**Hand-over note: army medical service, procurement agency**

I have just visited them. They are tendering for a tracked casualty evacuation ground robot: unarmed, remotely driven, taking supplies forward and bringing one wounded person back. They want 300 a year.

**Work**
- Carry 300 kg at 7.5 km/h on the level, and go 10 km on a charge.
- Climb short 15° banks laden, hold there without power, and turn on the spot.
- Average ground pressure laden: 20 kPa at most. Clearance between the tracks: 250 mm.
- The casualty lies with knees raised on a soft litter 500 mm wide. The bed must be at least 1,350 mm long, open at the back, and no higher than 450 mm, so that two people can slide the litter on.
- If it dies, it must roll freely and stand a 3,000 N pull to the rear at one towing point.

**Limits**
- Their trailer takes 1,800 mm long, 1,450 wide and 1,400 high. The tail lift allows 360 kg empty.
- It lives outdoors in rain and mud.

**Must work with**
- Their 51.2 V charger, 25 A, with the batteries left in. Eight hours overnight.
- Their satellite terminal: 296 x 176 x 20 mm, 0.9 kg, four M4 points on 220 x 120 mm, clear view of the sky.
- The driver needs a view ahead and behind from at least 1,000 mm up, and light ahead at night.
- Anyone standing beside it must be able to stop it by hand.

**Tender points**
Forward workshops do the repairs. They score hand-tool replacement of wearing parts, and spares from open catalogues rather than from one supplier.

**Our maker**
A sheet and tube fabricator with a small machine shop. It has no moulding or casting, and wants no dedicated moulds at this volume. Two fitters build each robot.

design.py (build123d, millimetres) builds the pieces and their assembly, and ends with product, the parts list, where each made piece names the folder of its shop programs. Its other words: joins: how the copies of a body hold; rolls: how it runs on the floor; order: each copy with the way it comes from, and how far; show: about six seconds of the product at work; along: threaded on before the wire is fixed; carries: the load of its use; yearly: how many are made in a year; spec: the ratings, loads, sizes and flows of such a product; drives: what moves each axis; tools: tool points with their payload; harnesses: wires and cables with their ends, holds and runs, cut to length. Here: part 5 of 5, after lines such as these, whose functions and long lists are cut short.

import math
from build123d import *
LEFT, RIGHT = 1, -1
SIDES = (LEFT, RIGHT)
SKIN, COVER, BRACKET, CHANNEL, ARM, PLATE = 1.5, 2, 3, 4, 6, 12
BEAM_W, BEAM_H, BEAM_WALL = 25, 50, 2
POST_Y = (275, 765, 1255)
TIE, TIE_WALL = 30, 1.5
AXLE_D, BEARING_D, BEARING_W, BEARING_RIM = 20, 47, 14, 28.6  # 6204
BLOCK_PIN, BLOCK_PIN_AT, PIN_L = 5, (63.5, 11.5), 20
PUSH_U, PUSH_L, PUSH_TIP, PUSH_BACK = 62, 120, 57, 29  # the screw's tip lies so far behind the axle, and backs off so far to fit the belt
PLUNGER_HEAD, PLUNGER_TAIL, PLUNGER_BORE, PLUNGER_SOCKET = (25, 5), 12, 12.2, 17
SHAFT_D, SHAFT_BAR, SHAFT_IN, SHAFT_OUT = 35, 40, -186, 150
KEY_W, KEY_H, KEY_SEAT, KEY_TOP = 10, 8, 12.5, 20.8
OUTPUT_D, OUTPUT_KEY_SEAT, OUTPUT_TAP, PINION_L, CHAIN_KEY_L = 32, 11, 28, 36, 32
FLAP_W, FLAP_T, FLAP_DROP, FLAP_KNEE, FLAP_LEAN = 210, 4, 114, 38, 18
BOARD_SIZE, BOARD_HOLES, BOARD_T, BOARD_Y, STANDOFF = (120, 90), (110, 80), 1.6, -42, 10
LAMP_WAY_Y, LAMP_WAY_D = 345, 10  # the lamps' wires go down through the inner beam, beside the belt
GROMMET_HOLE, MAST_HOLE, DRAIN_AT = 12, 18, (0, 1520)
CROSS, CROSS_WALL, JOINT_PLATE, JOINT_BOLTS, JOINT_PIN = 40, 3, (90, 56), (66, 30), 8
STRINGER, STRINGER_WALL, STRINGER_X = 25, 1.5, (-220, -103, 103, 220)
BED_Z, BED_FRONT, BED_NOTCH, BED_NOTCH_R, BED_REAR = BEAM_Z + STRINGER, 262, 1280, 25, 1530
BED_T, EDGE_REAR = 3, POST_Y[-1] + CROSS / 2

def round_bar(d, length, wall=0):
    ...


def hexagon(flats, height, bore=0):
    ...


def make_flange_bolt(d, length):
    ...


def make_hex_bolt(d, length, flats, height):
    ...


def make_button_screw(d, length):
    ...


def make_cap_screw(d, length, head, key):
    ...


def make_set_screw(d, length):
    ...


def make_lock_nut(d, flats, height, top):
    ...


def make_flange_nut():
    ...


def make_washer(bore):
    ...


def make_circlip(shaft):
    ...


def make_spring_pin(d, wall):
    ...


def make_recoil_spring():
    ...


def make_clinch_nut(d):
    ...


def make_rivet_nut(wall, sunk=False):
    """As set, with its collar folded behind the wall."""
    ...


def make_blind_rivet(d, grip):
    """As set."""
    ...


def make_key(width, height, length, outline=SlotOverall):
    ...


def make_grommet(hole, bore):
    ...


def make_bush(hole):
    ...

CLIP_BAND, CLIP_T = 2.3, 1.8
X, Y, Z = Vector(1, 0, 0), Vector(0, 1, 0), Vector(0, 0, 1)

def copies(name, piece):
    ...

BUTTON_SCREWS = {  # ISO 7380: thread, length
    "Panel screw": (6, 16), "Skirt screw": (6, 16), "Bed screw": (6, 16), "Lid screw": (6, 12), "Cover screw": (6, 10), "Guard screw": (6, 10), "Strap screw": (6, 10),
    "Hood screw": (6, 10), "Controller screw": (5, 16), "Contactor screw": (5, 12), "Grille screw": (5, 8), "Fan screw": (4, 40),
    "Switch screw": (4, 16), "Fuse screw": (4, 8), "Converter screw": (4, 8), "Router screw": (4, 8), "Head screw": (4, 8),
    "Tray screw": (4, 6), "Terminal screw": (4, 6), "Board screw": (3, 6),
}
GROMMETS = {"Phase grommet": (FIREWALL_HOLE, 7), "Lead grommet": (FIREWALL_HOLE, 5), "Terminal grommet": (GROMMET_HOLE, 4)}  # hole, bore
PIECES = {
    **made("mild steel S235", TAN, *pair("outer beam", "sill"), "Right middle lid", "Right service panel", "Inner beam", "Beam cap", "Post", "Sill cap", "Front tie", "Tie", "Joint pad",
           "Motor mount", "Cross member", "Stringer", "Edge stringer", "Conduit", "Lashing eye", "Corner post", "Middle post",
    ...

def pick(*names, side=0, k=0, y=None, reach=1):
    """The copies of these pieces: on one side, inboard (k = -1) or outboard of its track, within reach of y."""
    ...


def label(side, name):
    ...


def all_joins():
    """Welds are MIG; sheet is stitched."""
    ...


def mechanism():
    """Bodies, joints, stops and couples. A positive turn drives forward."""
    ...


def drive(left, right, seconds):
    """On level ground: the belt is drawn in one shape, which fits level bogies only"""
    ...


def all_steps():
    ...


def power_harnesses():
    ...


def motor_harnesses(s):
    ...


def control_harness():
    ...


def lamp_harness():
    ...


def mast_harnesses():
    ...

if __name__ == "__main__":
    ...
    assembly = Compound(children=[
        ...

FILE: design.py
        *copies("Chain wheel key", make_key(KEY_W, KEY_H, CHAIN_KEY_L, Rectangle)),  # Chain wheel key
        *copies("Pinion key", make_key(KEY_W, KEY_H, CHAIN_KEY_L, Rectangle)),  # Pinion key
        *copies("Brake key", make_key(6, 6, 20)),  # Brake key
        *copies("Frame bolt", make_cap_screw(10, 16, 16, 8)),  # Frame bolt
        *copies("Brake screw", make_cap_screw(6, 60, 10, 5)),  # Brake screw
        *copies("Axle bolt", make_flange_bolt(12, 25)),  # Axle bolt
        *copies("Flange unit bolt", make_flange_bolt(12, 30)),  # Flange unit bolt
        *copies("Pillow block bolt", make_flange_bolt(10, 30)),  # Pillow block bolt
        *copies("Screen bolt", make_flange_bolt(12, 35)),  # Screen bolt
        *copies("Motor bolt", make_flange_bolt(10, 20)),  # Motor bolt
        *copies("Mast bolt", make_flange_bolt(8, 25)),  # Mast bolt
        *copies("Tension screw", make_hex_bolt(12, PUSH_L, 18, 7.5)),  # Tension screw
        *copies("Stay bolt", make_hex_bolt(8, 70, 13, 5.3)),  # Stay bolt
        *copies("Hub set screw", make_set_screw(8, 10)),  # Hub set screw
        *copies("Shaft circlip", make_circlip(SHAFT_D)),  # Shaft circlip
        *copies("Axle circlip", make_circlip(AXLE_D)),  # Axle circlip
        *copies("Plunger circlip", make_circlip(PLUNGER_TAIL)),  # Plunger circlip
        *copies("Recoil spring", make_recoil_spring()),  # Recoil spring
        *copies("Slide washer", make_washer(21)),  # Slide washer
        *copies("Pillow block pin", make_spring_pin(BLOCK_PIN, 1)),  # Pillow block pin
        *copies("Frame pin", make_spring_pin(JOINT_PIN, 1.5)),  # Frame pin
        *copies("Pinion washer", make_washer(13)),  # Pinion washer
        *copies("Pinion bolt", make_flange_bolt(12, 25)),  # Pinion bolt
        *copies("Stud nut", make_flange_nut()),  # Stud nut
        *copies("Tension nut", hexagon(18, 10.8, 12)),  # Tension nut
        *copies("Weld nut", hexagon(17, 8, 10)),  # Weld nut
        *copies("Lamp nut", hexagon(16, 5, 10)),  # Lamp nut
        *copies("Stay nut", make_lock_nut(8, 13, 6.8, 9.2)),  # Stay nut
        *copies("Mast nut", make_lock_nut(8, 13, 6.8, 9.2)),  # Mast nut
        *copies("Socket nut", make_lock_nut(4, 7, 3.2, 5)),  # Socket nut
        *copies("Rivet nut", make_rivet_nut(BEAM_WALL)),  # Rivet nut
        *copies("Bed rivet nut", make_rivet_nut(STRINGER_WALL, sunk=True)),  # Bed rivet nut
        *copies("Fender rivet", make_blind_rivet(4, SKIN + BEAM_WALL)),  # Fender rivet
        *copies("Clip rivet", make_blind_rivet(4, SKIN + CLIP_T)),  # Clip rivet
        *copies("Flap rivet", make_blind_rivet(4.8, SKIN + FLAP_T + TIE_WALL)),  # Flap rivet
        *copies("Standoff", round_bar(4.2, STANDOFF, 0.6)),  # Standoff
        *copies("Lamp bush", make_bush(LAMP_WAY_D)),  # Lamp bush
        *copies("Phase grommet", make_grommet(*GROMMETS["Phase grommet"])),  # Phase grommet
        *copies("Lead grommet", make_grommet(*GROMMETS["Lead grommet"])),  # Lead grommet
        *copies("Terminal grommet", make_grommet(*GROMMETS["Terminal grommet"])),  # Terminal grommet
        *copies("Mast bush", make_bush(MAST_HOLE)),  # Mast bush
        *copies("Clinch nut M4", make_clinch_nut(4)),  # Clinch nut M4
        *copies("Clinch nut M5", make_clinch_nut(5)),  # Clinch nut M5
        *copies("Clinch nut M6", make_clinch_nut(6)),  # Clinch nut M6
        *copies("Panel screw", make_button_screw(*BUTTON_SCREWS["Panel screw"])),  # Panel screw
        *copies("Skirt screw", make_button_screw(*BUTTON_SCREWS["Skirt screw"])),  # Skirt screw
        *copies("Bed screw", make_button_screw(*BUTTON_SCREWS["Bed screw"])),  # Bed screw
        *copies("Cover screw", make_button_screw(*BUTTON_SCREWS["Cover screw"])),  # Cover screw
        *copies("Lid screw", make_button_screw(*BUTTON_SCREWS["Lid screw"])),  # Lid screw
        *copies("Guard screw", make_button_screw(*BUTTON_SCREWS["Guard screw"])),  # Guard screw
        *copies("Strap screw", make_button_screw(*BUTTON_SCREWS["Strap screw"])),  # Strap screw
        *copies("Controller screw", make_button_screw(*BUTTON_SCREWS["Controller screw"])),  # Controller screw
        *copies("Switch screw", make_button_screw(*BUTTON_SCREWS["Switch screw"])),  # Switch screw
        *copies("Fuse screw", make_button_screw(*BUTTON_SCREWS["Fuse screw"])),  # Fuse screw
        *copies("Converter screw", make_button_screw(*BUTTON_SCREWS["Converter screw"])),  # Converter screw
        *copies("Router screw", make_button_screw(*BUTTON_SCREWS["Router screw"])),  # Router screw
        *copies("Head screw", make_button_screw(*BUTTON_SCREWS["Head screw"])),  # Head screw
        *copies("Tray screw", make_button_screw(*BUTTON_SCREWS["Tray screw"])),  # Tray screw
        *copies("Terminal screw", make_button_screw(*BUTTON_SCREWS["Terminal screw"])),  # Terminal screw
        *copies("Board screw", make_button_screw(*BUTTON_SCREWS["Board screw"])),  # Board screw
        *copies("Hood screw", make_button_screw(*BUTTON_SCREWS["Hood screw"])),  # Hood screw
        *copies("Contactor screw", make_button_screw(*BUTTON_SCREWS["Contactor screw"])),  # Contactor screw
        *copies("Grille screw", make_button_screw(*BUTTON_SCREWS["Grille screw"])),  # Grille screw
        *copies("Fan screw", make_button_screw(*BUTTON_SCREWS["Fan screw"])),  # Fan screw
    ])

product = {
    "name": "Tracked casualty evacuation robot",
    "yearly": 300,
    "pieces": PIECES,
    "joins": all_joins(),
    **mechanism(),
    "rolls": {"along": -Y, "wheels": [["left wheel 3", "Tyre-3"]], "driven_by": "left wheel 3"},
    # 6.4 N m x 7.5 x 2 x 0.9; 200 rpm with 12 pitches of 60 is 8.6 km/h
    "drives": [{"joint": label(s, "sprocket"), "by": pick("Motor stator", "Motor rotor", side=s), "rated": 85, "peak": 270, "speed": 1200, "brake": True} for s in SIDES],
    "tools": [{"on": "Bed floor-1", "at": [0, POST_Y[1], BED_Z + BED_T], "payload_kg": 300}],
    "carries": [{"on": ["Bed floor-1"], "newtons": 2950}],
    "harnesses": [*power_harnesses(), *motor_harnesses(LEFT), *motor_harnesses(RIGHT), control_harness(), lamp_harness(), *mast_harnesses()],
    "order": all_steps(),
    "show": [drive(480, 480, 3.2), drive(480, 660, 0.9), drive(540, 540, 0.7), drive(0, 0, 1.6)],
    "spec": {"size": [1590, 1305, 1220], "grams": 320000, "volts": 51.2, "watts": 4200,
             "loads": [{"joint": "left sprocket", "newton_metres": 270}, {"on": "Towing eye-1", "newtons": 3000, "way": Y}]},
}
